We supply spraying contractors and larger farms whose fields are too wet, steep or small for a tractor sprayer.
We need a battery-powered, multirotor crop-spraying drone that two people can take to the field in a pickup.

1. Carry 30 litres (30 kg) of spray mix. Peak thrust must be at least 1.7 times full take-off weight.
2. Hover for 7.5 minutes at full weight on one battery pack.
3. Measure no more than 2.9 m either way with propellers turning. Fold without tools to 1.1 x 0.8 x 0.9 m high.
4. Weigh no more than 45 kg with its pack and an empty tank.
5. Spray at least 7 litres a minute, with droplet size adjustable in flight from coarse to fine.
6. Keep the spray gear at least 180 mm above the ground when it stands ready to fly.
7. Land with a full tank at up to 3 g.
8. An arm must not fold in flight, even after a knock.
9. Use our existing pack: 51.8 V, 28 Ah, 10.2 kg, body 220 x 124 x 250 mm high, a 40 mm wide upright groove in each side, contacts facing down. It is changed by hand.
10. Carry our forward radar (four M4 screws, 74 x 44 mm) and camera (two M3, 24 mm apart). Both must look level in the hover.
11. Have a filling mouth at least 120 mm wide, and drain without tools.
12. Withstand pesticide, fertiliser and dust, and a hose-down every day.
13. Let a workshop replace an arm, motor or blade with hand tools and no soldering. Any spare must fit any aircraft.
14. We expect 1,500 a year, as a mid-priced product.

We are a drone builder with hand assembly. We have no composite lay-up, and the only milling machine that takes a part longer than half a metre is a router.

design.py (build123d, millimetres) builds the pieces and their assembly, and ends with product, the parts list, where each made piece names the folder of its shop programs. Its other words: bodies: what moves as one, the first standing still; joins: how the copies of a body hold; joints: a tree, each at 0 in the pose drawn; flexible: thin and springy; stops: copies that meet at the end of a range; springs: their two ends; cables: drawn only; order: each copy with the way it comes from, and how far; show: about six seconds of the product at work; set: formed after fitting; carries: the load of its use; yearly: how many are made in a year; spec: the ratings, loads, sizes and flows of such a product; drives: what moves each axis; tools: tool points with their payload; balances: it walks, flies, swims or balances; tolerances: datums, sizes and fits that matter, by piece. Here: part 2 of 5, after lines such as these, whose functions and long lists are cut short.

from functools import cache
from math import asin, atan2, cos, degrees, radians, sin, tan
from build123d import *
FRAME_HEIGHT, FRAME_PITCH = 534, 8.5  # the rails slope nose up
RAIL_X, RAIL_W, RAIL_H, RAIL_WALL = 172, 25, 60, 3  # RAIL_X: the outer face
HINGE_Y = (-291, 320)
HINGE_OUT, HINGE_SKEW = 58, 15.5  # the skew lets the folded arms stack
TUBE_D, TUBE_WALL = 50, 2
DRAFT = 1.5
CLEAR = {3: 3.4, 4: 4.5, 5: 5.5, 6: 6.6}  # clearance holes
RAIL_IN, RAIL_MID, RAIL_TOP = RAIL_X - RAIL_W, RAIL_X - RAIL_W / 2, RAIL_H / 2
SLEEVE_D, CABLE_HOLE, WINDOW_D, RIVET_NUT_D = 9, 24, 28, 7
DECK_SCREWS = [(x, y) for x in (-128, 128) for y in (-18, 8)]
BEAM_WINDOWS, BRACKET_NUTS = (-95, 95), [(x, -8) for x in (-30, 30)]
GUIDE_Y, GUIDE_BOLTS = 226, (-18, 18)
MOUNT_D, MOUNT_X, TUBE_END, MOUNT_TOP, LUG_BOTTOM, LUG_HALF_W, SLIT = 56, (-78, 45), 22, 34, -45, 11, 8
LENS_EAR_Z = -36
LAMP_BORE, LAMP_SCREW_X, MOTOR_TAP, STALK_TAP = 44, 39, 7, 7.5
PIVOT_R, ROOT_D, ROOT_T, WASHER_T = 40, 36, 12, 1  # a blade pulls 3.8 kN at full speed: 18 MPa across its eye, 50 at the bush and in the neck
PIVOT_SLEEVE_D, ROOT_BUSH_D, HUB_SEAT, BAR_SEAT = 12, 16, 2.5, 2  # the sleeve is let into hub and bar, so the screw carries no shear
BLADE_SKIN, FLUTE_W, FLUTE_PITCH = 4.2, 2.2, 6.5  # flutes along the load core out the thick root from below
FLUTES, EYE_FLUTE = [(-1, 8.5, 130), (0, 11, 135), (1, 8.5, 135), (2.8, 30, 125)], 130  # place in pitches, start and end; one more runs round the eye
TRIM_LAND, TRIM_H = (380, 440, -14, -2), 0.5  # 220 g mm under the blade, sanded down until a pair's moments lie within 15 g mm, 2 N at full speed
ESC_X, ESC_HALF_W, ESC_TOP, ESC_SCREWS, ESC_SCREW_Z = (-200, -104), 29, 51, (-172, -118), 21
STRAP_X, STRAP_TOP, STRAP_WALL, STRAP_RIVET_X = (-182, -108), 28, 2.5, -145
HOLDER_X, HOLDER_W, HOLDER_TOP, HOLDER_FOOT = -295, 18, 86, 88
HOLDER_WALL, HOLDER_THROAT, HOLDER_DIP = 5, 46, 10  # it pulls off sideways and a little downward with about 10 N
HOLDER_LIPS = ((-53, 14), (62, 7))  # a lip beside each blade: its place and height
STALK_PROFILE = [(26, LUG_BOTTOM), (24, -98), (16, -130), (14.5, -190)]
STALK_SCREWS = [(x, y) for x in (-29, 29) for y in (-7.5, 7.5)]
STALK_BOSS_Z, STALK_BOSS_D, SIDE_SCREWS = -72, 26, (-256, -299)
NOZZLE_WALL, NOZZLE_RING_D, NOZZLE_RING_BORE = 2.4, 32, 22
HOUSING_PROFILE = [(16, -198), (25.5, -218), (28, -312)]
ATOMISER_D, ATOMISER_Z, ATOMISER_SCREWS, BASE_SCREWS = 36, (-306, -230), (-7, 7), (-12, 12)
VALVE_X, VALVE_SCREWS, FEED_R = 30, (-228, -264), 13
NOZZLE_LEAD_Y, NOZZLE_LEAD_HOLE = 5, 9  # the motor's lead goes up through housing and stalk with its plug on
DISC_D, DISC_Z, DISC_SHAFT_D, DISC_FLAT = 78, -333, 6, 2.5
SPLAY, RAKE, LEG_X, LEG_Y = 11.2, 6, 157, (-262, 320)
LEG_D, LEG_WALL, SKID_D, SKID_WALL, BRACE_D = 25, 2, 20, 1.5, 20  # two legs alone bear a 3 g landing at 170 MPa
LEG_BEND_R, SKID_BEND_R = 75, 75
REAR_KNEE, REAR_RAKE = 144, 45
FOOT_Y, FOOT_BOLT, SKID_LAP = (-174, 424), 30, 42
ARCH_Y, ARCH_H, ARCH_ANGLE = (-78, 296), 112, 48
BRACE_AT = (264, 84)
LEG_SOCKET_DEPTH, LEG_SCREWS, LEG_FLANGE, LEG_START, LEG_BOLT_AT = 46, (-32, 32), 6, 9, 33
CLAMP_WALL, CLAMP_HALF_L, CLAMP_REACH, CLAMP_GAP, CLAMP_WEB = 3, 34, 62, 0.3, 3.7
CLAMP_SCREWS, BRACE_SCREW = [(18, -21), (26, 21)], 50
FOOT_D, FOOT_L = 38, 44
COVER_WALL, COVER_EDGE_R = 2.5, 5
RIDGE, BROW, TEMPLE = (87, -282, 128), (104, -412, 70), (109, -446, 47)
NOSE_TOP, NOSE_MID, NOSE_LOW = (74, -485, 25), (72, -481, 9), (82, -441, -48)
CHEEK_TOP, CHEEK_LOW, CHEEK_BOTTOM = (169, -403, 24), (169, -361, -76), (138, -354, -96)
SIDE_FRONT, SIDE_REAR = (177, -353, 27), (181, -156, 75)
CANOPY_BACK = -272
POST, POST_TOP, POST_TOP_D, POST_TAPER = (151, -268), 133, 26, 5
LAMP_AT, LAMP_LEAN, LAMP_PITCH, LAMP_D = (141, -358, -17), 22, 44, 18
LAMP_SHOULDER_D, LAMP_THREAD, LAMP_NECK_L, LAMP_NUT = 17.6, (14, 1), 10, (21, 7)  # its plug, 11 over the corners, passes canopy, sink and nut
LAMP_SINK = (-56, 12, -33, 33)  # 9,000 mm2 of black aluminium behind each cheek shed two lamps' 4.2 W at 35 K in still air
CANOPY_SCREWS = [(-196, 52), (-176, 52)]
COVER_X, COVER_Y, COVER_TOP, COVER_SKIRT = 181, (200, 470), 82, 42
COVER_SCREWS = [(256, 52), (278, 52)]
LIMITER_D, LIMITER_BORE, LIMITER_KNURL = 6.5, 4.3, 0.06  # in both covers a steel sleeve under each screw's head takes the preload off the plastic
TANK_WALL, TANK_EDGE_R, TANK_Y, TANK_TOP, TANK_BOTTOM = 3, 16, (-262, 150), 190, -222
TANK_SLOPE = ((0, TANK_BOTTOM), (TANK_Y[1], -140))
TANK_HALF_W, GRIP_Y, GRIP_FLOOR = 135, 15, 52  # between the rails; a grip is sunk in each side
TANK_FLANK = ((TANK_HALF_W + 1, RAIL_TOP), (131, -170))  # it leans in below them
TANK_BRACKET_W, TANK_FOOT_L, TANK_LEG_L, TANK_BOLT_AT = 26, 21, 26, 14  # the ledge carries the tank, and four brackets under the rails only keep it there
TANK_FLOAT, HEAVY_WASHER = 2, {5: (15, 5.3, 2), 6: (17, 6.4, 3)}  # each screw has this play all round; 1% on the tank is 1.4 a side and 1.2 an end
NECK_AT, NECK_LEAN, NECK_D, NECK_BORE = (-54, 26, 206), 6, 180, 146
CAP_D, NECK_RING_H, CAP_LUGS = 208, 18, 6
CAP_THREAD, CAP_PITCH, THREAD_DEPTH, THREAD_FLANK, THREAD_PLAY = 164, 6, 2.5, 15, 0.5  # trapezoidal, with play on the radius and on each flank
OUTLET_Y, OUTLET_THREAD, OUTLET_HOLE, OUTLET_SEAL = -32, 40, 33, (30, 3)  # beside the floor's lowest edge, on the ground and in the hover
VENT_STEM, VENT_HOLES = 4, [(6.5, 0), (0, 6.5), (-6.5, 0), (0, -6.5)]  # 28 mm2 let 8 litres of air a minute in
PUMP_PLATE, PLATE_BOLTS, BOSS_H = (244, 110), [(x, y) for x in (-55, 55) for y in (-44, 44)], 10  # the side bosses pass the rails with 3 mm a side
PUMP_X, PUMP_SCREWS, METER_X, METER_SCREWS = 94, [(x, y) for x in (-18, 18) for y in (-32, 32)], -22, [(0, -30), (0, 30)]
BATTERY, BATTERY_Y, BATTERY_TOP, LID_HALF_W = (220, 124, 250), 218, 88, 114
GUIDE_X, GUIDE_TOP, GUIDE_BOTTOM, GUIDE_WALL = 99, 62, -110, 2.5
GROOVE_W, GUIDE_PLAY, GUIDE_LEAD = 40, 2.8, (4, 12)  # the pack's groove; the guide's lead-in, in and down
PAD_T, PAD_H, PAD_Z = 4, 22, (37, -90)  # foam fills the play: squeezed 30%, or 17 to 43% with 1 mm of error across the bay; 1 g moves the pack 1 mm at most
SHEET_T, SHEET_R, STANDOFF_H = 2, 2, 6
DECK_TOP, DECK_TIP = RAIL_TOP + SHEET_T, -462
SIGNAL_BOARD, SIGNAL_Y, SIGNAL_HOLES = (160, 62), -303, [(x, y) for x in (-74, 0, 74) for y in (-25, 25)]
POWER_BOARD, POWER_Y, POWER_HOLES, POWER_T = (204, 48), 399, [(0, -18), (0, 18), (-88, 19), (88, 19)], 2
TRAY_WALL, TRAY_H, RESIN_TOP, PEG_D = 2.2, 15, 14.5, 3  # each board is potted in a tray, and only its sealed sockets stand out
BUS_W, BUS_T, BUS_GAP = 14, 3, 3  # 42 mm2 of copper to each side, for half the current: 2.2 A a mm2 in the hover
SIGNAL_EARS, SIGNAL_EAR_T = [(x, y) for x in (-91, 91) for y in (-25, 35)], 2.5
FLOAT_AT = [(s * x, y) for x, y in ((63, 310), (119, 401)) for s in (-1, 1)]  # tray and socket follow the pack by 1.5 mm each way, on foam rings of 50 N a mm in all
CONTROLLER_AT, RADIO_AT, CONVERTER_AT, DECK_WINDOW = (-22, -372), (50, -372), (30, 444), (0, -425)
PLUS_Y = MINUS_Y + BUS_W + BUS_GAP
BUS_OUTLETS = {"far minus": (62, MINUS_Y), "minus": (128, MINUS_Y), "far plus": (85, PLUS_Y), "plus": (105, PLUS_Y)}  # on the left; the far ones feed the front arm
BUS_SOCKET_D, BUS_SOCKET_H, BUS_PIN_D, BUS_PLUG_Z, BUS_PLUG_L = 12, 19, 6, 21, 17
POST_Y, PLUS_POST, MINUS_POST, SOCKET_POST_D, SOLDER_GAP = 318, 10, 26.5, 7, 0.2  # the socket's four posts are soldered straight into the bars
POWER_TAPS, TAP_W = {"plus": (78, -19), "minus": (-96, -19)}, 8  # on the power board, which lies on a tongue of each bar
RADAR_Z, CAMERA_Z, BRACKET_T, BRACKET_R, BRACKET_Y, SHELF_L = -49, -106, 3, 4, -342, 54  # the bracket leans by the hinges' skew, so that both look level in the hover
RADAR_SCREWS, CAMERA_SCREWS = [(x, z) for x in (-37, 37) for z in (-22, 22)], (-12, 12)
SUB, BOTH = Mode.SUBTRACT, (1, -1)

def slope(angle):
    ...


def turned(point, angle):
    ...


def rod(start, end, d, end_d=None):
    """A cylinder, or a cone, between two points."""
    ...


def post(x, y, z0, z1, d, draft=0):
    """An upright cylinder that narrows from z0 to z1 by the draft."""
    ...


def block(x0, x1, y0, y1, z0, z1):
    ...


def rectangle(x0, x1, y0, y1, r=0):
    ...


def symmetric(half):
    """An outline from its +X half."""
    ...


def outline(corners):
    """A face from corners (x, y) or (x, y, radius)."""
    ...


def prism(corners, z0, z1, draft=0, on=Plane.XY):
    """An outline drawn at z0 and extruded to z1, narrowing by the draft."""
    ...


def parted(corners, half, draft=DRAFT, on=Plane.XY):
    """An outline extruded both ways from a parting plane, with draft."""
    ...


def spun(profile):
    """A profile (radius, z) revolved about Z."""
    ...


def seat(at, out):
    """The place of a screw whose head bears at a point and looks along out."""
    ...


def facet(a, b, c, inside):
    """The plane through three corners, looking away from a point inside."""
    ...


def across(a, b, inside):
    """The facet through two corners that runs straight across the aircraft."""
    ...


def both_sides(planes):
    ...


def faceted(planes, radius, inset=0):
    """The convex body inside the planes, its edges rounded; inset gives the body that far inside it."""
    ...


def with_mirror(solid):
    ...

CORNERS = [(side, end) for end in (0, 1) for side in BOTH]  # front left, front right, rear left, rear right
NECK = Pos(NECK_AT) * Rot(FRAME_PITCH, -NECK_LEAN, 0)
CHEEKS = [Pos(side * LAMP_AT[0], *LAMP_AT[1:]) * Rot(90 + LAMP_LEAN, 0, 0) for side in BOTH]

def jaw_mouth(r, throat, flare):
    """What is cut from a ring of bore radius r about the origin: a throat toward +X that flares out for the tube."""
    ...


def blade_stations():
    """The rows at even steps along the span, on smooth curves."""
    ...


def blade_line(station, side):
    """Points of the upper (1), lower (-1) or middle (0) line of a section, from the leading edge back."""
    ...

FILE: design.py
def blade_flutes():
    r, end = 2 * FLUTE_PITCH, EYE_FLUTE
    with BuildPart() as flutes:
        with BuildSketch(Plane.XY.offset(-ROOT_T)):
            add(outline(rectangle(0, end, -r - FLUTE_W / 2, r + FLUTE_W / 2)))
            Circle(r + FLUTE_W / 2)
            add(outline(rectangle(0, end, FLUTE_W / 2 - r, r - FLUTE_W / 2)), mode=SUB)
            Circle(r - FLUTE_W / 2, mode=SUB)
            add([outline(rectangle(x0, x1, k * FLUTE_PITCH - FLUTE_W / 2, k * FLUTE_PITCH + FLUTE_W / 2, 0.9)) for k, x0, x1 in FLUTES])
        extrude(amount=2 * ROOT_T, taper=0.6)
    return flutes.part


@cache
def make_blade_ccw():
    sections = []
    for station in blade_stations():
        upper, lower = blade_line(station, 1), blade_line(station, -1)
        sections.append(Face(Wire([Edge.make_spline(upper), Edge.make_line(upper[-1], lower[-1]), Edge.make_spline(lower[::-1]), Edge.make_line(lower[0], upper[0])])))
    with BuildPart() as blade:
        loft(sections)
        add(spun([(0, -ROOT_T / 2), (ROOT_D / 2 - 0.3, -ROOT_T / 2), (ROOT_D / 2, 0), (ROOT_D / 2 - 0.3, ROOT_T / 2), (0, ROOT_T / 2)]).rotate(Axis.Z, 180))
        add(blade_flutes() & Pos(0, 0, -BLADE_SKIN) * blade.part, mode=SUB)
        add(prism(rectangle(*TRIM_LAND, 4), -40, 0) & Pos(0, 0, -TRIM_H) * blade.part)
        add(block(-ROOT_D / 2 - 0.1, 1 - ROOT_D / 2, -3, 3, -1.5, 1.5))  # the gate's pad
        add(post(0, 0, ROOT_T / 2, -ROOT_T / 2, ROOT_BUSH_D), mode=SUB)
    return blade.part


def make_blade_cw():
    return mirror(make_blade_ccw(), Plane.XZ)


def make_root_bush():
    return sleeve(ROOT_BUSH_D, PIVOT_SLEEVE_D + 0.06, ROOT_T, -ROOT_T / 2)


def strap_room(grow=0):
    """The inside of the controller's strap: round the tube, opening upward."""
    r = TUBE_D / 2 + grow
    with BuildPart() as room:
        with BuildSketch(Plane.YZ.offset(STRAP_X[0] - 20)):
            with BuildLine():
                Polyline((-r, 0), (-r - 60 * slope(1), 60), (r + 60 * slope(1), 60), (r, 0))
                ThreePointArc((r, 0), (0, -r), (-r, 0))
            make_face()
        extrude(amount=STRAP_X[1] - STRAP_X[0] + 40)
    return room.part


@cache
def strap_moulding():
    x0, x1 = STRAP_X
    with BuildPart() as strap:
        add(strap_room(STRAP_WALL))
        add(prism([(x0, STRAP_TOP), (x0 + 2, -40), (x1 - 20, -40), (x1 - 17, 4, 4), (x1, 12, 3), (x1, STRAP_TOP)], -40, 40, on=Plane.XZ), mode=Mode.INTERSECT)
        add(strap_room(), mode=SUB)
        add(post(STRAP_RIVET_X, 0, 0, -TUBE_D, 4.2), mode=SUB)
    return strap.part


STRAP_SEATS = [seat((x, s * (TUBE_D / 2 + STRAP_WALL + (ESC_SCREW_Z + 2.8) * slope(1)), ESC_SCREW_Z), (0, s, 0)) for x in ESC_SCREWS for s in BOTH]


def make_controller_strap():
    with BuildPart() as strap:
        add(strap_moulding())
        add([rod((x, -40, ESC_SCREW_Z), (x, 40, ESC_SCREW_Z), CLEAR[3]) for x in ESC_SCREWS], mode=SUB)
    return strap.part


LENS_FLANGE, LENS_H, LENS_SPIGOT, LENS_RIBS = 2.5, 21, 10, 8


@cache
def lens_moulding():
    """Built on Z; a stepped and ribbed dome, a spigot for the mount and an ear for its screw."""
    r, spigot = MOUNT_D / 2 - 1, LAMP_BORE / 2
    with BuildPart() as lens:
        add(prism([(-13, -20), (-6, LENS_EAR_Z - 6, 4), (6, LENS_EAR_Z - 6, 4), (13, -20)], 0, LENS_FLANGE, 2))
        add(spun([(0, -LENS_SPIGOT), (spigot - 0.15, -LENS_SPIGOT), (spigot + 0.05, 0), (r, 0), (r - 0.2, LENS_FLANGE), (23, LENS_FLANGE), (22, 11, 3), (18, 14), (17.4, 16), (13, 17.5), (12.4, 19.2), (6, LENS_H), (0, LENS_H)]))
        rib = prism([(11, 1), (24.6, 1), (23.6, 13, 4), (17.8, 17.8), (11, 19.8)], -1, 1, on=Plane.XZ) & prism(rectangle(10, 26, -0.9, 0.9), 1, LENS_H, 1)
        add([Rot(0, 0, 360 * (k + 0.5) / LENS_RIBS) * rib for k in range(LENS_RIBS)])
        add(spun([(0, -LENS_SPIGOT), (spigot - 2, -LENS_SPIGOT), (19.4, 9.5), (15.5, 12.8), (11, 16), (5.5, LENS_H - 2.4), (0, LENS_H - 2.4)]), mode=SUB)
        add(post(0, LENS_EAR_Z, 0, LENS_FLANGE, CLEAR[3]), mode=SUB)
    return lens.part


LENS_SCREW_Z = LAMP_SCREW_X - MOUNT_X[1]


def make_tip_lens():
    with BuildPart() as lens:
        add(lens_moulding())
        add(rod((-MOUNT_D, 0, LENS_SCREW_Z), (MOUNT_D, 0, LENS_SCREW_Z), CLEAR[3]), mode=SUB)
    return lens.part


def make_blade_holder():
    """A saddle that keeps the folded blades between its lips; it is pulled off the tube before flight, and its thin wing ducks under them."""
    r, on, top = TUBE_D / 2 - 0.2, Plane.YZ, HOLDER_TOP
    (left, left_h), (right, right_h) = HOLDER_LIPS
    saddle = [(3.5, r), (3, top - 3, 4), (right + 3, top - 3, 5), (right + 4, top + right_h), (right + 1, top + right_h), (right, top, 2),
              (left, top, 2), (left - 1, top + left_h), (left - 4, top + left_h), (left - 3, top - 3, 5), (-3, top - 3, 4), (-3.5, r)]
    with BuildPart() as holder:
        add([rod((0, 0, 0), (s * HOLDER_W / 2, 0, 0), 2 * (r + HOLDER_WALL), 2 * (r + HOLDER_WALL) - 0.4) for s in BOTH])
        add(parted(saddle, HOLDER_W / 2, 1, on))
        add(prism(rectangle(-3.5, 3.5, r + 0.3, r + 13, 2), 0, -HOLDER_FOOT, 0.6, on))
        add([rod((0, 0, 0), (s * (HOLDER_W / 2 + 1), 0, 0), 2 * r, 2 * r + 0.2) for s in BOTH], mode=SUB)
        add(parted([turned(corner, 180 - HOLDER_DIP) for corner in jaw_mouth(r, HOLDER_THROAT, 8)], HOLDER_W / 2 + 1, -1, on), mode=SUB)
    return holder.part


# ---------------------------------------------------------------- nozzle
STALK_FLANGE, STALK_END = 3.5, STALK_PROFILE[-1][1]


def stalk_room(inset=NOZZLE_WALL):
    return spun([(0, LUG_BOTTOM), *((r - inset, z) for r, z in STALK_PROFILE[:-1]), (STALK_PROFILE[-1][0] - inset, STALK_END + inset), (0, STALK_END + inset)])


def stalk_dish():
    """It leaves a ring round a button."""
    r = STALK_BOSS_D / 2
    return spun([(r - 2, 12), (r - 2.4, 7.6), (3.3, 7.6), (3, 10.4, 1.5), (0, 10.4), (0, 12)])


def make_nozzle_stalk():
    with BuildPart() as stalk:
        add(spun([(0, LUG_BOTTOM), *STALK_PROFILE, (NOZZLE_RING_BORE / 2 - 0.1, STALK_END), (NOZZLE_RING_BORE / 2 - 0.2, STALK_END - 1.5), (0, STALK_END - 1.5)]))
        add(prism(symmetric([(14, -29, 14), (34, -13, 4), (34, 13, 4), (14, 29, 14)]), LUG_BOTTOM, LUG_BOTTOM - STALK_FLANGE, 2))
        for side in BOTH:  # a shield and a round boss on each side
            add(prism(symmetric([(9, side * 20), (6, side * 27.6, 2)]), LUG_BOTTOM - 1, -94, 2))
            boss = seat((0, side * 18, STALK_BOSS_Z), (0, side, 0))
            add(boss * spun([(0, 0), (STALK_BOSS_D / 2 + 0.4, 0), (STALK_BOSS_D / 2, 11, 0.8), (0, 11)]))
            add(boss * stalk_dish(), mode=SUB)
        add(stalk_room(), mode=SUB)
        add([post(x, y, LUG_BOTTOM, LUG_BOTTOM - STALK_FLANGE, CLEAR[3]) for x, y in STALK_SCREWS], mode=SUB)
        add([post(x, y, STALK_END + 3, STALK_END - 2, d) for x, y, d in (*((x, 0, CLEAR[3]) for x in ATOMISER_SCREWS), (0, NOZZLE_LEAD_Y, NOZZLE_LEAD_HOLE))], mode=SUB)
    return stalk.part


def make_nozzle_ring():
    return sleeve(NOZZLE_RING_D, NOZZLE_RING_BORE, STALK_END - HOUSING_PROFILE[0][1])


HOUSING_TOP, HOUSING_END = HOUSING_PROFILE[0][1], HOUSING_PROFILE[-1][1]


def housing_room(inset=NOZZLE_WALL):
    (r0, z0), (r1, z1), (r2, z2) = HOUSING_PROFILE
    return spun([(0, z0 - inset), (r0 - inset * 0.6, z0 - inset), (r1 - inset, z1 - inset / 4), (r2 - inset, z2), (0, z2)])


@cache
def housing_moulding():
    with BuildPart() as housing:
        add(spun([(0, HOUSING_TOP + 1.5), (NOZZLE_RING_BORE / 2 - 0.2, HOUSING_TOP + 1.5), (NOZZLE_RING_BORE / 2 - 0.1, HOUSING_TOP), *HOUSING_PROFILE, (0, HOUSING_END)]))
        add(prism(rectangle(20, VALVE_X, -6, 6, 1.5), HOUSING_END, VALVE_SCREWS[0] + 7, 1))  # the valve's pad
        add(housing_room(), mode=SUB)
        add([post(x, 0, HOUSING_TOP - 1, ATOMISER_Z[1], 7.4, 0.6) for x in ATOMISER_SCREWS])
        add([post(x, 0, HOUSING_TOP + 1.5, ATOMISER_Z[1], 3.9, 0.5) for x in ATOMISER_SCREWS], mode=SUB)
        add(post(0, NOZZLE_LEAD_Y, HOUSING_TOP + 2, HOUSING_TOP - NOZZLE_WALL, NOZZLE_LEAD_HOLE + 0.1, 0.6), mode=SUB)
    return housing.part


VALVE_PILOT = 1.8
VALVE_FACE = Pos(VALVE_X, 0, HOUSING_END) * Rot(0, -1, 0) * Pos(0, 0, -HOUSING_END)
VALVE_SEATS = [VALVE_FACE * seat((0, 0, z), (1, 0, 0)) for z in VALVE_SCREWS]
HOUSING_LEAN = degrees(atan2(HOUSING_PROFILE[2][0] - HOUSING_PROFILE[1][0], HOUSING_PROFILE[1][1] - HOUSING_END))
SIDE_SEATS = [seat((0, HOUSING_PROFILE[2][0] - (z - HOUSING_END) * slope(HOUSING_LEAN), z), (0, 1, slope(HOUSING_LEAN))) for z in SIDE_SCREWS]


def make_nozzle_housing():
    with BuildPart() as housing:
        add(housing_moulding())
        add([place * post(0, 0, 1, -7, VALVE_PILOT) for place in VALVE_SEATS], mode=SUB)
        add([place * post(0, 0, 1, -4, CLEAR[3]) for place in SIDE_SEATS], mode=SUB)
    return housing.part


FEED_Z, FEED_X, FEED_D, FEED_OUT = HOUSING_END - 6.5, (25, 38), 8, HOUSING_END - 12
FEED_LUG, FEED_THREAD, FEED_TAP = 6.3, (8, 1), 8  # M8 x 1 for the hose elbow
FEED_END = FEED_X[1]
ELBOW_X, ELBOW_TOP = FEED_END + 7, FEED_Z + 18


def feed_passages():
    return [rod((FEED_END, 0, FEED_Z), (FEED_R, 0, FEED_Z), 5.4, 4.8), post(FEED_R, 0, FEED_OUT, FEED_Z + 2.5, 6, 1)]


@cache
def base_moulding():  # the passage leads from the hose elbow to the disc's well
    r, floor, (x0, x1) = HOUSING_PROFILE[-1][0], HOUSING_END - 2.5, FEED_X
    lug = [(-FEED_LUG - 0.2, HOUSING_END - 0.2), (-FEED_LUG - 0.2, floor), (-FEED_LUG, FEED_Z - FEED_LUG, 6), (FEED_LUG, FEED_Z - FEED_LUG, 6), (FEED_LUG + 0.2, floor), (FEED_LUG + 0.2, HOUSING_END - 0.2)]
    with BuildPart() as base:
        add(prism(lug, x0, x1, on=Plane.YZ))
        split(bisect_by=Plane((x0, 0, floor), z_dir=(1, 0, slope(3))))
        add(spun([(4, floor), (r + 0.6, floor), (r + 0.5, HOUSING_END), (r - NOZZLE_WALL - 0.15, HOUSING_END), (r - NOZZLE_WALL - 0.4, HOUSING_END + 4), (r - 4.6, HOUSING_END + 4), (r - 4.8, HOUSING_END), (3.9, HOUSING_END)]))
        add([post(0, y, HOUSING_END, ATOMISER_Z[0], 8, 1) for y in BASE_SCREWS])
        add(prism([(-FEED_D / 2 - 0.2, floor + 0.5), (-FEED_D / 2, FEED_Z - FEED_D / 2, 3.8), (FEED_D / 2, FEED_Z - FEED_D / 2, 3.8), (FEED_D / 2 + 0.2, floor + 0.5)], FEED_R, x0 + 2, on=Plane.YZ))
        add(post(FEED_R, 0, floor, FEED_OUT, 9.2, 1.5))
        add(feed_passages(), mode=SUB)
        add([post(0, y, floor, ATOMISER_Z[0], CLEAR[3]) for y in BASE_SCREWS], mode=SUB)
    return base.part


def make_nozzle_base():
    d, pitch = FEED_THREAD
    with BuildPart() as base:
        add(base_moulding())
        add(seat((FEED_END, 0, FEED_Z), (1, 0, 0)) * spun([(0, 0), (d / 2, 0), (d / 2, -FEED_TAP), ((d - pitch) / 2, -FEED_TAP), ((d - pitch) / 2, -FEED_TAP - 2), (0, -FEED_TAP - 2 - 0.3 * (d - pitch))]), mode=SUB)
    return base.part


DISC_T, DISC_HUB_TOP, VANES = 2, DISC_Z + 11, 24
VANE_H = 4.5  # the vanes run clear under the base's feed lug


def make_spray_disc():
    r, top = DISC_D / 2, DISC_Z + DISC_T
    with BuildPart() as disc:
        add(spun([(0, DISC_Z), (r, DISC_Z), (r - 0.1, top), (5.6, top), (5.3, DISC_HUB_TOP), (0, DISC_HUB_TOP)]))
        vane = prism(rectangle(20, r - 1, -0.8, 0.8), top - 0.5, top + 7, 1.5) & prism([(0, DISC_Z), (r, DISC_Z), (r, top + 2), (24, top + VANE_H), (0, top + VANE_H)], -2, 2, on=Plane.XZ)
        add([Rot(0, 0, 360 * k / VANES) * vane for k in range(VANES)])
        add(post(0, 0, top, DISC_HUB_TOP, DISC_SHAFT_D + 0.04, -0.6) - prism(rectangle(DISC_FLAT + 0.02, 5, -5, 5), top, DISC_HUB_TOP, 0.6), mode=SUB)
        add(post(0, 0, DISC_Z, top, CLEAR[3]), mode=SUB)
    return disc.part


# ---------------------------------------------------------------- landing gear
GEAR = [Plane((side * LEG_X, 0, -RAIL_TOP), x_dir=(0, 1, 0), z_dir=(-cos(radians(SPLAY)), 0, -side * sin(radians(SPLAY)))).location for side in BOTH]
GROUND_SLOPE = slope(FRAME_PITCH) / cos(radians(SPLAY))
GROUND_ANGLE = -degrees(atan2(GROUND_SLOPE, 1))


def ground(y, along=0):
    """The point of the skid's line at y, moved along it."""
    drop = ((FRAME_HEIGHT - FOOT_D / 2) / cos(radians(FRAME_PITCH)) - RAIL_TOP) / cos(radians(SPLAY))
    return Vector(y, drop - y * GROUND_SLOPE) + Vector(turned((along, 0), GROUND_ANGLE))


def down_leg(end, length):
    return Vector(LEG_Y[end], 0) + Vector(turned((0, length), RAKE * (1 - 2 * end)))


def to_ground(point, rake):
    way = Vector(turned((0, 1), rake))
    return point + way * ((ground(point.X).Y - point.Y) / (way.Y + way.X * GROUND_SLOPE))


ARCH_RISE = [Vector(turned((s * ARCH_H / slope(ARCH_ANGLE), -ARCH_H), GROUND_ANGLE)) for s in BOTH]
FRONT_LEG = [down_leg(0, LEG_START), to_ground(down_leg(0, 0), RAKE), ground(FOOT_Y[0], SKID_LAP)]
REAR_LEG = [down_leg(1, LEG_START), down_leg(1, REAR_KNEE), to_ground(down_leg(1, REAR_KNEE), -REAR_RAKE), ground(FOOT_Y[1], -SKID_LAP)]
SKID = [ground(FOOT_Y[0], -FOOT_L / 2), ground(ARCH_Y[0]), ground(ARCH_Y[0]) + ARCH_RISE[0], ground(ARCH_Y[1]) + ARCH_RISE[1], ground(ARCH_Y[1]), ground(FOOT_Y[1], FOOT_L / 2)]
FOOT_BOLTS = [ground(FOOT_Y[0], FOOT_BOLT), ground(FOOT_Y[1], -FOOT_BOLT)]
LEG_BOLTS = [down_leg(end, LEG_BOLT_AT) for end in (0, 1)]


def bent_tube(corners, d, wall, bend_r, holes):
    with BuildPart() as tube:
        with BuildLine() as path:
            FilletPolyline(corners, radius=bend_r)
        with BuildSketch(Plane(corners[0], x_dir=(0, 0, 1), z_dir=corners[1] - corners[0])):
            Circle(d / 2)
            Circle(d / 2 - wall, mode=SUB)
        sweep(path=path.line)
        add([post(at.X, at.Y, -d, d, hole) for at, hole in holes], mode=SUB)
    return tube.part


LEG_HOLES = [[(LEG_BOLTS[end], CLEAR[5]), (FOOT_BOLTS[end], CLEAR[4])] for end in (0, 1)]
SKID_HOLES = [(at, CLEAR[4]) for at in FOOT_BOLTS]


def make_front_leg():
    return bent_tube(FRONT_LEG, LEG_D, LEG_WALL, LEG_BEND_R, LEG_HOLES[0])


def make_rear_leg():
    return bent_tube(REAR_LEG, LEG_D, LEG_WALL, LEG_BEND_R, LEG_HOLES[1])


def make_skid():
    return bent_tube(SKID, SKID_D, SKID_WALL, SKID_BEND_R, SKID_HOLES)


def leg_socket_place(side, end):
    """Z runs down the leg, Y along its cross bolt."""
    plane = Plane(GEAR[side < 0])
    top, way = plane.from_local_coords(down_leg(end, 0)), plane.from_local_coords(down_leg(end, 1)) - plane.from_local_coords(down_leg(end, 0))
    return Plane(top, x_dir=plane.z_dir.cross(way) * (1 - 2 * end), z_dir=way).location


LEG_SOCKETS = [leg_socket_place(*corner) for corner in CORNERS]
LEG_SOCKET_D, LEG_SOCKET_BORE = 32.4, LEG_D + 0.2
LEG_SEATS = [LEG_SOCKETS[0].inverse() * seat((RAIL_MID, LEG_Y[0] + y, -RAIL_TOP - LEG_FLANGE), (0, 0, -1)) for y in LEG_SCREWS]
LEG_FACE = Plane(LEG_SOCKETS[0].inverse() * seat((LEG_X, LEG_Y[0], -RAIL_TOP), (0, 0, -1)))


def leg_gate_pad(reach=0):
    x, y, _ = max(tuple(place.position) for place in LEG_SEATS)
    return block(x + 6, x + 7.8 + reach, y - 1.8, y + 1.8, -20, 40) & LEG_FACE.location * block(-200, 200, -200, 200, 0, 2.8)


@cache
def leg_socket_casting():
    (x0, y0, _), (x1, y1, _) = sorted(tuple(place.position) for place in LEG_SEATS)
    with BuildPart() as socket:
        add(prism([(x0 - 8, y0 - 8, 6), (0, -16.8, 20), (x1 + 8, y1 - 8, 6), (x1 + 8, y1 + 8, 6), (0, 16.8, 20), (x0 - 8, y0 + 8, 6)], -10, 16, 2))
        split(bisect_by=LEG_FACE.offset(LEG_FLANGE), keep=Keep.BOTTOM)
        add(post(0, 0, -10, LEG_SOCKET_DEPTH, LEG_SOCKET_D, 1))
        split(bisect_by=LEG_FACE)
        add(leg_gate_pad())
        add([post(0, 0, LEG_SOCKET_DEPTH, LEG_START + 0.5, LEG_D - 0.5, 1), post(0, 0, LEG_START + 0.5, -10, 20, 1.5)], mode=SUB)
    return socket.part


LEG_BORE_DEPTH = LEG_SOCKET_DEPTH - LEG_START


@cache
def make_leg_socket_a():
    with BuildPart() as socket:
        add(leg_socket_casting())
        add([post(0, 0, LEG_START, LEG_SOCKET_DEPTH, LEG_SOCKET_BORE), post(0, 0, LEG_SOCKET_DEPTH, LEG_SOCKET_DEPTH - 0.6, LEG_SOCKET_BORE + 1.2, 45)], mode=SUB)
        add([place * post(0, 0, 1, -10, CLEAR[5]) for place in LEG_SEATS], mode=SUB)
        add(rod((0, -20, LEG_BOLT_AT), (0, 20, LEG_BOLT_AT), CLEAR[5]), mode=SUB)
    return socket.part


def make_leg_socket_b():
    return mirror(make_leg_socket_a(), Plane.XZ)


def clamp_place(side, end):
    """X runs inward along the brace, Y up the leg."""
    plane = Plane(GEAR[side < 0])
    at, top = plane.from_local_coords(down_leg(end, BRACE_AT[end])), plane.from_local_coords(down_leg(end, 0))
    return Plane(at, x_dir=(-side, 0, 0), z_dir=Vector(-side, 0, 0).cross(top - at)).location


CLAMPS = [clamp_place(*corner) for corner in CORNERS]
CLAMP_LEAN = degrees(asin(cos(radians(RAKE)) * sin(radians(SPLAY))))
BRACE_SHORT, BRACE_BOSS = 17, BRACE_D / 2 + CLAMP_WALL + 0.6


def clamp_channels(grow=0, past=5):
    up = Vector(turned((0, CLAMP_HALF_L + past), -CLAMP_LEAN))
    return [rod(-up, up, LEG_D + 2 * grow), rod((0, 0, 0), (CLAMP_REACH + past, 0, 0), BRACE_D + 2 * grow)]


@cache
def make_brace_clamp_a():
    with BuildPart() as clamp:
        add(clamp_channels(CLAMP_WALL, 0))
        add(prism([(0, -30), (20, -30, 6), (54, -9), (54, 9), (28, 30, 6), (8, 30)], 0, CLAMP_WEB, 2))
        add(post(BRACE_SCREW, 0, 8, BRACE_BOSS, 10.4, 2))
        for end in (seat(Vector(turned((0, s * (CLAMP_HALF_L - 0.1)), -CLAMP_LEAN)), Vector(turned((0, s), -CLAMP_LEAN)) + Vector(0, 0, slope(DRAFT))) for s in BOTH):
            add(end * block(-18, 18, -18, 18, 0, 5), mode=SUB)
        split(bisect_by=Plane((CLAMP_REACH - 0.1, 0, 0), z_dir=(1, 0, slope(DRAFT))), keep=Keep.BOTTOM)
        split(bisect_by=Plane.XY.offset(CLAMP_GAP))
        add(clamp_channels(), mode=SUB)
        with Locations([*CLAMP_SCREWS, (BRACE_SCREW, 0)]):
            Hole(CLEAR[4] / 2, 20)
    return clamp.part


def make_brace_clamp_b():
    return mirror(make_brace_clamp_a(), Plane.XY)


BRACE_HALF = [CLAMPS[2 * end].position.X - BRACE_SHORT for end in (0, 1)]


def brace(half):
    with BuildPart() as tube:
        with BuildSketch(Plane.YZ):
            Circle(BRACE_D / 2)
            Circle(BRACE_D / 2 - SKID_WALL, mode=SUB)
        extrude(amount=half, both=True)
        with Locations([(s * (half + BRACE_SHORT - BRACE_SCREW), 0) for s in BOTH]):
            Hole(CLEAR[4] / 2)
    return tube.part


def make_front_brace():
    return brace(BRACE_HALF[0])


def make_rear_brace():
    return brace(BRACE_HALF[1])


def make_foot_collar():
    r, half, ribs = FOOT_D / 2, FOOT_L / 2, []
    for z in (-15.5, 0, 15.5):
        ribs += [(r - 3, z - 5.4), (r, z - 4.6, 2), (r, z + 4.6, 2), (r - 3, z + 5.4)]
    with BuildPart() as collar:
        add(spun([(LEG_D / 2 - 0.2, -half), (r - 3, -half), *ribs, (r - 3, half), (LEG_D / 2 - 0.2, half)]))
    return collar.part


# ---------------------------------------------------------------- covers
def canopy_facets():
    inside = (0, -300, 0)
    return [across(RIDGE, BROW, inside), across(BROW, NOSE_TOP, inside), across(NOSE_TOP, NOSE_MID, inside), across(NOSE_MID, NOSE_LOW, inside),
            across(CHEEK_BOTTOM, Vector(CHEEK_BOTTOM) + (0, 60, -2), inside), Plane((0, -100, 0), z_dir=(0, 1, 0)),
            *both_sides([facet(RIDGE, SIDE_REAR, SIDE_FRONT, inside), facet(RIDGE, TEMPLE, Vector(CHEEK_TOP) + (0, 0, 3), inside), facet(SIDE_REAR, SIDE_FRONT, Vector(SIDE_FRONT) - (0, 0, 50), inside),
                         facet(SIDE_FRONT, CHEEK_TOP, CHEEK_LOW, inside), facet(CHEEK_TOP, NOSE_TOP, (152, -363, -84), inside), facet(CHEEK_LOW, CHEEK_BOTTOM, Vector(CHEEK_LOW) + (2, 60, -2), inside)])]

def canopy_hollows(grow=0):
    """The cheek recesses, the tunnel under the nose and the panel on top."""
    at, radius = (143, -420, -10), 2
    cheek = [Plane(CHEEKS[0] * Rot(180, 0, 0)), Plane((0, -560, 0), z_dir=(0, -1, 0)), facet((124, -380, 22), (80, -476, 15), (118, -345, -55), at), facet((162, -380, 18), (164, -420, 21), (161, -345, -68), at),
             facet((162, -384, 17), (124, -384, 22), (109, -446, 44), at), facet((161, -342, -70), (138, -338, -87), (137, -400, -92), at), facet((86, -441, -45), (136, -350, -86), (118, -345, -62), at)]
    at = (0, -400, -100)
    tunnel = [across(NOSE_LOW, Vector(NOSE_LOW) + (0, 100, -2), at), Plane((0, -560, 0), z_dir=(0, -1, 0)), Plane((0, -200, 0), z_dir=(0, 1, 0)), Plane((0, 0, -160), z_dir=(0, 0, -1)),
              *both_sides([facet(Vector(NOSE_LOW) - (4, 0, 0), Vector(CHEEK_BOTTOM) - (7, 0, 3), Vector(NOSE_LOW) + (-7, 100, -2), at)])]
    top, at = across(RIDGE, BROW, (0, -300, 0)), (0, -340, 110)
    sunk = [Vector(x, y, RIDGE[2] + (y - RIDGE[1]) * (RIDGE[2] - BROW[2]) / (RIDGE[1] - BROW[1])) for x, y in ((60, -270), (72, -392), (46, -420))]
    bevel = lambda a, b, out: facet(a, b, a + Vector(out) * 2 + top.z_dir, at)
    panel = [Plane(top.origin - top.z_dir * 4, z_dir=-top.z_dir), top.offset(30), Plane((0, -200, 0), z_dir=(0, 1, 0)), bevel(sunk[2], sunk[2] + Vector(10, 0, 0), (0, -1.4, -0.62)),
             *both_sides([bevel(sunk[0], sunk[1], (1, 0, 0)), bevel(sunk[1], sunk[2], (0.8, -0.8, -0.36))])]
    return [*with_mirror(faceted(cheek, radius, -grow)), faceted(tunnel, radius, -grow), faceted(panel, radius, -grow)]


def canopy_posts(inset=0, bottom=55):
    r = POST_TOP_D / 2 - inset
    stub = spun([(0, bottom), (r + (POST_TOP - inset - bottom) * slope(POST_TAPER), bottom), (r, POST_TOP - inset, 3.5 - inset), (0, POST_TOP - inset)])
    return [Pos(s * POST[0], POST[1], 0) * stub for s in BOTH]


def canopy_room(inset=COVER_WALL):
    return faceted(canopy_facets(), COVER_EDGE_R, inset).cut(*canopy_hollows(inset))


def canopy_openings():
    """Behind the rear edge, round the forks, and under the nose."""
    return [prism(symmetric([(RIDGE[0], CANOPY_BACK), (SIDE_REAR[0] + 2, SIDE_REAR[1]), (400, SIDE_REAR[1]), (400, 100)]), -300, 300),
            prism([(100, 50), (-318, 44, 6), (-336, 28, 6), (-336, -38, 6), (-306, -52, 6), (-316, -300), (100, -300)], -400, 400, on=Plane.YZ),
            prism(symmetric([(62, -422, 8), (68, 100)]), -300, -30)]


@cache
def canopy_moulding():
    rib = [(-490, 12), (-452, 22), (-452, RAIL_TOP - 1.5), (DECK_TIP - 1, RAIL_TOP), (DECK_TIP - 1, DECK_TOP), (-452, DECK_TOP + 1.5), (-452, 50), (-490, 50)]
    ribs = [prism(rib, s * 30 - 0.8, s * 30 + 0.8, on=Plane.YZ) & faceted(canopy_facets(), COVER_EDGE_R, 1) for s in BOTH]  # they hold the deck's tip
    with BuildPart() as canopy:
        add(faceted(canopy_facets(), COVER_EDGE_R))
        add(canopy_hollows(), mode=SUB)
        add([stub - block(-400, 400, -400, 0, 0, 40) for stub in canopy_posts(bottom=45)])
        add(canopy_room(), mode=SUB)
        add(canopy_posts(COVER_WALL, 44), mode=SUB)
        add(canopy_openings(), mode=SUB)
        add(ribs)
    return canopy.part


def canopy_side(y):
    return SIDE_FRONT[0] + (y - SIDE_FRONT[1]) * (SIDE_REAR[0] - SIDE_FRONT[0]) / (SIDE_REAR[1] - SIDE_FRONT[1])


CANOPY_SEATS = [seat((s * canopy_side(y), y, z), (s, canopy_side(0) - canopy_side(1), 0)) for s in BOTH for y, z in CANOPY_SCREWS]
CHEEK_HOLES = [(cheek * Pos(0, y, 0), d) for cheek in CHEEKS for y, d in ((0, 3.2), (LAMP_PITCH / 2, LAMP_D), (-LAMP_PITCH / 2, LAMP_D))]


def make_canopy():
    with BuildPart() as canopy:
        add(canopy_moulding())
        add([place * post(0, 0, 1, -4, d) for place, d in (*CHEEK_HOLES, *((place, LIMITER_D) for place in CANOPY_SEATS))], mode=SUB)
    return canopy.part


INSERT_H, INSERT_WALL = 9, 1.8


def make_cheek_insert():
    """The black oval that holds two spot lamps."""
    half = LAMP_PITCH / 2 + 13
    with BuildPart() as insert:
        add(prism(rectangle(-13, 13, -half, half, 12.5), 0, INSERT_H, 2))
        add(prism(rectangle(-13 + INSERT_WALL, 13 - INSERT_WALL, INSERT_WALL - half, half - INSERT_WALL, 12.5 - INSERT_WALL), 0, INSERT_H - INSERT_WALL, 2), mode=SUB)
        add(post(0, 0, INSERT_H - 1, 0, 6.4, 1))
        add(post(0, 0, 0, INSERT_H - 1.3, 2.4, 0.6), mode=SUB)
        add([post(0, s * LAMP_PITCH / 2, INSERT_H, INSERT_H - 2, LAMP_D + 0.3, 2) for s in BOTH], mode=SUB)
    return insert.part


COVER_DRAFT = 2


def cover_facets():
    inside, (y0, y1), x, top, lean = (0, 330, 40), COVER_Y, COVER_X, COVER_TOP, slope(COVER_DRAFT)
    return [Plane.XY.offset(top), Plane((0, 0, -60), z_dir=(0, 0, -1)), Plane((0, y0, COVER_SKIRT), z_dir=(0, -1, lean)), Plane((0, y1, COVER_SKIRT), z_dir=(0, 1, 2 * lean)), across((0, 385, top), (0, y1, top - 18), inside),
            *both_sides([Plane((x, 0, COVER_SKIRT), z_dir=(1, 0, lean)), facet((x - 1, 0, 65), (x - 1, 50, 65), (x - 22, 0, top), inside), facet((x, 388, COVER_SKIRT), (85, y1, COVER_SKIRT), (x - 3, 388, top), inside),
                         facet((x - 4, 388, 58), (85, y1 - 2, 56), (x - 30, 375, top), inside)])]


DRIP_LIP = 69  # a lip hangs round the bay, so that what runs in there drips on the potting and not on the plugs


def battery_bay(grow=0):
    return symmetric([(117 + grow, 100), (117 + grow, 286 + grow, 8), (51 + grow, 286 + grow, 5), (51 + grow, 336 + grow, 8), (11 + grow, 336 + grow, 3), (11 + grow, 346 + grow, 3)])


def cover_openings():
    """Under the skirt, and the bay for the battery and its plug."""
    return [prism([(100, COVER_SKIRT), (366, COVER_SKIRT, 8), (380, -8, 8), (600, -8), (600, -200), (100, -200)], -400, 400, on=Plane.YZ), prism(battery_bay(), 0, 120, 1)]


@cache
def cover_moulding():
    with BuildPart() as cover:
        add(faceted(cover_facets(), COVER_EDGE_R))
        add(faceted(cover_facets(), COVER_EDGE_R, COVER_WALL), mode=SUB)
        add(prism(battery_bay(0.4), COVER_TOP - 1, DRIP_LIP, 1) & faceted(cover_facets(), COVER_EDGE_R, 1))
        add(cover_openings(), mode=SUB)
    return cover.part


COVER_SEATS = [seat((s * (COVER_X - (z - COVER_SKIRT) * slope(COVER_DRAFT)), y, z), (s, 0, slope(COVER_DRAFT))) for s in BOTH for y, z in COVER_SCREWS]


def make_rear_cover():
    with BuildPart() as cover:
        add(cover_moulding())
        add([place * post(0, 0, 1, -4, LIMITER_D) for place in COVER_SEATS], mode=SUB)
    return cover.part


# ---------------------------------------------------------------- tank
def tank_body(inset=0):
    """The tank above and below the rails with its neck; inset gives the room inside."""
    (front, back), rise = TANK_Y, slope(FRAME_PITCH)
    top, crease = (lambda x, y: (x, y, TANK_TOP + y * rise)), (lambda x, y: (x, y, 116 + y * rise))
    at = (0, -40, 100)
    brow = across(top(0, -150), (0, front, 130), at)
    upper = [Plane((0, 0, RAIL_TOP), z_dir=(0, 0, -1)), across(top(0, 0), top(0, 100), at), brow, across((0, front, RAIL_TOP), (0, front + 3, 130), at), across((0, back, RAIL_TOP), (0, back - 4, 170), at), across(top(0, 112), (0, back - 4, 172), at),
             *both_sides([facet((171, 0, RAIL_TOP), (171, 50, RAIL_TOP), crease(168, 0), at), facet(crease(168, 0), crease(168, 100), top(112, 0), at), facet((84, front, RAIL_TOP), (171, -152, RAIL_TOP), (82, front + 2, 130), at),
                          facet((84, front, 130), crease(168, -140), top(112, -140), at), facet((171, 108, RAIL_TOP), (135, back, RAIL_TOP), (167, 106, 140), at)])]
    at, ((x0, z0), (x1, z1)) = (0, -30, -80), TANK_FLANK
    lower = [Plane.XY.offset(70), Plane((0, 0, TANK_BOTTOM), z_dir=(0, 0, -1)), across((0, *TANK_SLOPE[0]), (0, *TANK_SLOPE[1]), at), across((0, -226, RAIL_TOP), (0, -182, -180), at), across((0, -182, -180), (0, -135, TANK_BOTTOM), at),
             across((0, back - 6, 0), (0, back - 10, -140), at), *both_sides([Plane.YZ.offset(TANK_HALF_W), facet((x0, 0, z0), (x0, 50, z0), (x1, 0, z1), at),
                                                                                  facet((136, -160, 0), (90, -220, 0), (130, -112, -180), at), facet((132, 0, -192), (132, -100, -192), (104, 0, TANK_BOTTOM), at)])]
    at = (190, GRIP_Y, 100)
    pocket = [Plane((0, 0, GRIP_FLOOR), z_dir=(0, 0, -1)), Plane.XY.offset(260), Plane.YZ.offset(260), facet((152, 0, GRIP_FLOOR), (152, 50, GRIP_FLOOR), (170, 0, 105), at),
              *(facet((152, GRIP_Y + s * 27, GRIP_FLOOR), (172, GRIP_Y + s * 38, GRIP_FLOOR), (152, GRIP_Y + s * 33, 150), at) for s in BOTH)]
    at = Vector(brow.origin) + brow.z_dir * 10 + (0, -40, 0)
    panel = [Plane(brow.origin - brow.z_dir * 3, z_dir=-brow.z_dir), brow.offset(40), Plane((0, -400, 0), z_dir=(0, -1, 0)), Plane((0, 0, 0), z_dir=(0, 1, 0)), *both_sides([Plane((44, *tuple(brow.origin)[1:]), z_dir=Vector(1, 0, 0) - brow.z_dir * 1.5)])]
    r = NECK_D / 2 - inset
    with BuildPart() as tank:
        add(faceted(upper, TANK_EDGE_R, inset))
        add(with_mirror(faceted(pocket, 4, -inset)), mode=SUB)
        fillet(tank.edges(Select.NEW), 6 - inset)
        add(faceted(panel, 6, -inset), mode=SUB)
        add(faceted(lower, TANK_EDGE_R, inset))
        fillet(tank.edges(Select.NEW), TANK_WALL + inset)
        add(NECK * spun([(0, -60), (r + 60 * slope(12) - inset * 0.2, -60), (r, -inset, 8 - inset), (0, -inset)]))
        fillet(tank.edges(Select.NEW), TANK_WALL + inset)
    return tank.part


def make_tank():
    with BuildPart() as tank:
        add(tank_body())
        add(tank_body(TANK_WALL), mode=SUB)
        add([NECK * post(0, 0, 1, -5, NECK_BORE), post(0, OUTLET_Y, TANK_BOTTOM - 1, TANK_BOTTOM + 5, OUTLET_HOLE)], mode=SUB)
    return tank.part


NECK_SPIGOT, NECK_FLOOR, NECK_WALL = 9, 3, 3
THREAD_ROOT, THREAD_Z = CAP_THREAD / 2 - THREAD_DEPTH, (5, 14)  # the cap's thread lies between a guide at its rim and a relief under its roof


def thread_ridge(r0, r1, width, z0, turns):
    """Turns of a trapezoid that narrows from r0 to r1, where it has the width; its middle starts on +X at z0."""
    foot = width / 2 + abs(r1 - r0) * slope(THREAD_FLANK)
    section = Plane.XZ.location * outline([(r0, -foot), (r1, -width / 2), (r1, width / 2), (r0, foot)])
    turn = Solid.sweep(section, Edge.make_helix(CAP_PITCH, CAP_PITCH, r0), is_frenet=True)
    return [Pos(0, 0, z0 + k * CAP_PITCH) * turn for k in range(turns)]


THREAD_CREST, THREAD_START = 2, 4


def make_neck_ring():  # a ring carries the cap's thread
    r, bore, top = THREAD_ROOT, NECK_BORE / 2, NECK_RING_H
    with BuildPart() as ring:
        add(spun([(bore - 3.3, -NECK_SPIGOT), (bore - 0.3, -NECK_SPIGOT), (bore - 0.1, 0), (r, 0), (r, top - 0.6), (r - 0.6, top), (r - NECK_WALL + 0.3, top), (r - NECK_WALL, NECK_FLOOR), (bore - 3.1, NECK_FLOOR)]))
        add(thread_ridge(r - 0.5, CAP_THREAD / 2, THREAD_CREST, THREAD_START, 2))
    return ring.part


CAP_BORE, GROOVE_ROOT, CAP_RELIEF = THREAD_ROOT + THREAD_PLAY, CAP_THREAD / 2 + THREAD_PLAY, CAP_THREAD / 2 + THREAD_PLAY + 0.3
GASKET, CAP_WALL, CAP_EDGE = (2 * CAP_RELIEF + 0.4, 150, 4), 2.4, 2  # closed-cell foam, pushed in behind the thread: about 100 N and 4 N m squeeze it
CAP_ROOF = NECK_RING_H + 0.7 * GASKET[2]
CAP_TOP, CAP_SKIRT, LUG_RISE = CAP_ROOF + CAP_WALL, CAP_RELIEF + 2.3, 14
CAP_DOME = [(73, 0), (70, 3), (62, 3.2), (59, 6.5), (0, 7.5)]  # two steps


def cap_lugs(inner, inset=0):
    outer = CAP_D / 2 - 2 - inset
    lug = prism([(inner, inset - 13), (outer, inset - 17), (outer, 17 - inset), (inner, 13 - inset)], 11, CAP_TOP + LUG_RISE - inset, 7)
    return [Rot(0, 0, 360 * k / CAP_LUGS) * lug for k in range(CAP_LUGS)]


def cap_rooms():
    """The groove in the rim, the hollows of the lugs and the room inside the skirt, as moulded."""
    r, skirt, bore = CAP_D / 2 - CAP_WALL, CAP_SKIRT, CAP_BORE - 0.2
    return [spun([(skirt, CAP_EDGE), (r, CAP_EDGE), (r - 0.2, 12.4), (skirt + 2.4, CAP_ROOF), (skirt + 0.5, CAP_ROOF)]), *cap_lugs(skirt + 0.4, CAP_WALL),
            spun([(0, CAP_EDGE), (bore, CAP_EDGE), (bore - 0.3, CAP_ROOF), *((max(0, x - 1), CAP_ROOF + z) for x, z in CAP_DOME)])]


@cache
def cap_moulding():
    """A skirt inside a ribbed rim."""
    r, top, skirt = CAP_D / 2, CAP_TOP, CAP_SKIRT
    with BuildPart() as cap:
        add(spun([(0, CAP_EDGE), (r, CAP_EDGE), (r - 0.3, 14, 2), (skirt + 3, top), *((x, top + z) for x, z in CAP_DOME)]))
        add(cap_lugs(skirt - 3.5))
        rib = prism(rectangle(55, skirt + 2, -1.2, 1.2), top - 0.5, top + LUG_RISE, 1.5) & prism([(50, 0), (r, 0), (r, top + LUG_RISE - 0.5), (skirt, top + LUG_RISE - 0.5), (50, top + 5)], -2, 2, on=Plane.XZ)
        add([Rot(0, 0, 360 * k / CAP_LUGS) * rib for k in range(CAP_LUGS)])
        add(cap_rooms(), mode=SUB)
        add([post(x, y, CAP_ROOF, top + LUG_RISE, d) for x, y, d in ((0, 0, VENT_STEM), *((x, y, 3) for x, y in VENT_HOLES))], mode=SUB)
    return cap.part


GROOVE_TIP = THREAD_CREST + THREAD_PLAY
GROOVE_START = THREAD_START - THREAD_PLAY / 2 - THREAD_PLAY * slope(THREAD_FLANK) + 0.02  # drawn tight: the cap sits on the upper side of the ring's thread


def make_filler_cap():  # its thread is cut after moulding
    low, high = THREAD_Z
    with BuildPart() as cap:
        add(cap_moulding())
        add(spun([(0, CAP_EDGE), (CAP_RELIEF, CAP_EDGE), (CAP_RELIEF, low - 1), (CAP_BORE, low), (CAP_BORE, high), (CAP_RELIEF, high), (CAP_RELIEF, CAP_ROOF), (0, CAP_ROOF)]), mode=SUB)
        for turn in thread_ridge(CAP_BORE - 0.5, GROOVE_ROOT, GROOVE_TIP, GROOVE_START - CAP_PITCH / 2, 3):
            add(turn.rotate(Axis.Z, 180), mode=SUB)
    return cap.part


def make_cap_gasket():
    return sleeve(*GASKET)


GUIDE_FLOOR, GUIDE_DEPTH = 3, RAIL_IN - GUIDE_X
GUIDE_HALF_W = GROOVE_W / 2 - GUIDE_PLAY + (RAIL_IN - BATTERY[0] / 2) * slope(1)  # the play holds where the groove begins


def guide_room(inset=GUIDE_WALL):
    """Its top is the ledge for the pack's lid, and slopes off to the face and to both sides."""
    (lead, rise), half, top = GUIDE_LEAD, GUIDE_HALF_W - inset, GUIDE_TOP + (RAIL_IN - LID_HALF_W) * slope(1) - inset
    body = prism(symmetric([(half, GUIDE_BOTTOM + inset, 5 - inset), (half, top - rise, 8 - inset), (half - lead, top, 4 - inset)]), 0, GUIDE_DEPTH - inset, 1)
    return body.split(Plane((0, GUIDE_TOP - rise, GUIDE_DEPTH), z_dir=(0, lead, rise)).offset(-inset), Keep.BOTTOM)


def make_battery_guide():  # built on the rail's face, Z toward the battery
    with BuildPart() as guide:
        add(guide_room(0))
        add(guide_room(), mode=SUB)
        add([post(0, z, GUIDE_DEPTH - 1, 0, 19, 1) for z in GUIDE_BOLTS])
        add([post(0, z, GUIDE_DEPTH, GUIDE_FLOOR, 14.4, 1) for z in GUIDE_BOLTS], mode=SUB)
        add([post(0, z, 0, GUIDE_FLOOR, CLEAR[5]) for z in GUIDE_BOLTS], mode=SUB)
    return guide.part


def make_guide_pad():
    """A strip of foam with a slick skin, stuck round the guide's nose."""
    half = GROOVE_W / 2 - GUIDE_PLAY + PAD_T
    with BuildPart() as pad:
        add(prism([(-half, RAIL_IN - BATTERY[0] / 2), (half, RAIL_IN - BATTERY[0] / 2), (half, GUIDE_DEPTH + PAD_T, PAD_T), (-half, GUIDE_DEPTH + PAD_T, PAD_T)], -PAD_H / 2, PAD_H / 2, on=Plane.XZ))
        add(guide_room(0), mode=SUB)
    return pad.part


# ---------------------------------------------------------------- sheet metal and boards
CLINCH_HOLE, FLOAT_NUT_HOLE, STANDOFF_HOLE = 5.4, 6.4, 4.2


def flange_plane(flange):
    """X along the start of the bend, Y outward, in the flat."""
    a, b = (Vector(p) for p in flange["edge"])
    return Plane(a, x_dir=b - a, z_dir=(0, 0, 1)), (b - a).length


def sheet_part(sheet):
    """A flat plate with holes, and flanges folded up from its edges."""
    t = sheet["t"]
    with BuildPart() as part:
        extrude(outline(sheet["corners"]), t, dir=(0, 0, 1))
        add([post(x, y, 0, t, d) for x, y, d in sheet["holes"]], mode=SUB)
        for flange in sheet.get("flanges", ()):
            plane, width = flange_plane(flange)
            hinge = Axis((0, 0, t + flange.get("radius", SHEET_R)), (1, 0, 0))
            leaf = block(0, width, 0, flange["length"], 0, t)
            for u, v, d in flange.get("holes", ()):
                leaf -= post(u, v, 0, t, d)
            add(plane.location * Solid.revolve(Plane.XZ.location * outline(rectangle(0, width, 0, t)), flange["angle"], hinge))
            add(plane.location * leaf.rotate(hinge, flange["angle"]))
    return part.part


def side_flanges(start, end, angle, top, screws):
    """The two flanges that a cover is screwed to; start and end lie on the left, from the rear forward."""
    foot = RAIL_TOP + SHEET_T + SHEET_R
    up = lambda z: (z - foot + FLANGE_BACK * cos(radians(angle))) / sin(radians(angle))
    left = dict(edge=(start, end), angle=angle, length=top - foot, holes=[(start[1] - y, up(z), CLINCH_HOLE) for y, z in screws])
    right = dict(left, edge=((-end[0], end[1]), (-start[0], start[1])), holes=[(y - end[1], up(z), CLINCH_HOLE) for y, z in screws])
    return [left, right]


def deck_holes(end):
    return [*((x, HINGE_Y[end] + y, CLEAR[5]) for x, y in DECK_SCREWS), *((x, HINGE_Y[end], WINDOW_D) for x in BEAM_WINDOWS)]


FLANGE_BACK = COVER_WALL + SHEET_T + SHEET_R
FRONT_WING = [(canopy_side(y) - FLANGE_BACK, y) for y in (-168, -204)]
REAR_WING = [(COVER_X + (COVER_SKIRT - DECK_TOP - SHEET_R) * slope(COVER_DRAFT) - FLANGE_BACK, y) for y in (287, 247)]
FRONT_DECK = dict(t=SHEET_T, corners=symmetric([(48, DECK_TIP, 4), (84, -400, 10), (90, -340, 5), (169, -332, 4), (169, -214), FRONT_WING[1], FRONT_WING[0], (162, FRONT_WING[0][1]), (85, -266, 5)]),
                  holes=[*deck_holes(0), *((x, SIGNAL_Y + y, STANDOFF_HOLE) for x, y in SIGNAL_EARS), (*DECK_WINDOW, WINDOW_D)], flanges=side_flanges(*FRONT_WING, 90, 58, CANOPY_SCREWS))
REAR_DECK = dict(t=SHEET_T, corners=symmetric([(150, 285, 4), (150, REAR_WING[1][1]), REAR_WING[1], REAR_WING[0], (169, 293), (169, 372, 4), (124, 420, 8), (62, 461, 6)]),
                 holes=[*deck_holes(1), *((*at, CLEAR[5]) for at in FLOAT_AT[:2]), *((*at, FLOAT_NUT_HOLE) for at in FLOAT_AT[2:])],
                 flanges=side_flanges(*REAR_WING, 90 + COVER_DRAFT, 59, COVER_SCREWS))
BRACKET_HALF_W = 45
SHELF = dict(edge=((-BRACKET_HALF_W, 0), (BRACKET_HALF_W, 0)), angle=90 + HINGE_SKEW, radius=BRACKET_R, length=SHELF_L, holes=[(BRACKET_HALF_W + x, HINGE_Y[0] + y - BRACKET_Y, CLEAR[5]) for x, y in BRACKET_NUTS])
RADAR_BRACKET = dict(t=BRACKET_T, corners=symmetric([(20, CAMERA_Z - 12, 6), (20, RADAR_Z - 32, 4), (BRACKET_HALF_W, RADAR_Z - 32, 5), (BRACKET_HALF_W, 0)]), flanges=[SHELF],
                     holes=[*((x, RADAR_Z + z, CLINCH_HOLE) for x, z in RADAR_SCREWS), *((x, CAMERA_Z, CLEAR[3]) for x in CAMERA_SCREWS)])
PUMP_BOLTS = [*((s * PUMP_X + x, y) for s in BOTH for x, y in PUMP_SCREWS), *((METER_X + x, y) for x, y in METER_SCREWS)]
PUMP_SHEET = dict(t=SHEET_T, corners=rectangle(-PUMP_PLATE[0] / 2, PUMP_PLATE[0] / 2, -PUMP_PLATE[1] / 2, PUMP_PLATE[1] / 2, 10),
                  holes=[*((x, y, 6 + TANK_FLOAT) for x, y in PLATE_BOLTS), *((x, y, CLINCH_HOLE) for x, y in PUMP_BOLTS)])
TANK_LEAN = degrees(atan2(TANK_FLANK[0][0] - TANK_FLANK[1][0], TANK_FLANK[0][1] - TANK_FLANK[1][1]))
TANK_BOLT = Pos(0, 0, SHEET_T + SHEET_R) * Rot(90 - TANK_LEAN, 0, 0) * Pos(0, TANK_BOLT_AT, -SHEET_T - SHEET_R)  # where the boss meets the bracket's leg
TANK_BRACKET_X = TANK_FLANK[0][0] - (RAIL_H + TANK_BOLT.position.Z) * slope(TANK_LEAN) + BOSS_H / cos(radians(TANK_LEAN)) + TANK_BOLT.position.Y
TANK_BRACKET = dict(t=SHEET_T, corners=symmetric([(TANK_BRACKET_W / 2, -TANK_FOOT_L, 4), (TANK_BRACKET_W / 2, 0)]), holes=[(0, TANK_BRACKET_X - RAIL_MID, 5 + 2 * TANK_FLOAT)],
                    flanges=[dict(edge=((-TANK_BRACKET_W / 2, 0), (TANK_BRACKET_W / 2, 0)), angle=90 - TANK_LEAN, length=TANK_LEG_L, holes=[(TANK_BRACKET_W / 2, TANK_BOLT_AT, 6 + 2 * TANK_FLOAT)])])
SINK_SHEET = dict(t=SHEET_T, corners=rectangle(*LAMP_SINK, 8), holes=[(0, 0, 9), *((0, s * LAMP_PITCH / 2, LAMP_THREAD[0] + 0.3) for s in BOTH)])


def bus_holes(pole, post_x, pegs):
    """For the socket's posts, the arms' sockets, the board's tap and the tray's pegs."""
    x, y = POWER_TAPS[pole]
    half = [(post_x, POST_Y, SOCKET_POST_D), *((*at, BUS_PIN_D) for lane, at in BUS_OUTLETS.items() if lane.endswith(pole))]
    return [(u, v, d + SOLDER_GAP) for u, v, d in (*symmetric(half), (x, POWER_Y + y, PEG_D), *((*at, PEG_D) for at in pegs))]


def plus_corners():
    """A tee: its stem lies under the socket, and a tongue reaches back under the board."""
    (x, y), stem, end, front, back = POWER_TAPS["plus"], MINUS_POST - BUS_W / 2 - BUS_GAP, BUS_OUTLETS["plus"][0] + BUS_W / 2, PLUS_Y - BUS_W / 2, PLUS_Y + BUS_W / 2
    half, tip = [(stem, POST_Y - BUS_W / 2, 3), (stem, front, 3), (end, front, 3), (end, back, 3)], POWER_Y + y + TAP_W / 2
    tongue = [(x + TAP_W / 2, back, 1.5), (x + TAP_W / 2, tip, 3), (x - TAP_W / 2, tip, 3), (x - TAP_W / 2, back, 1.5)]
    return [*half, *tongue, *symmetric(half)[len(half):]]
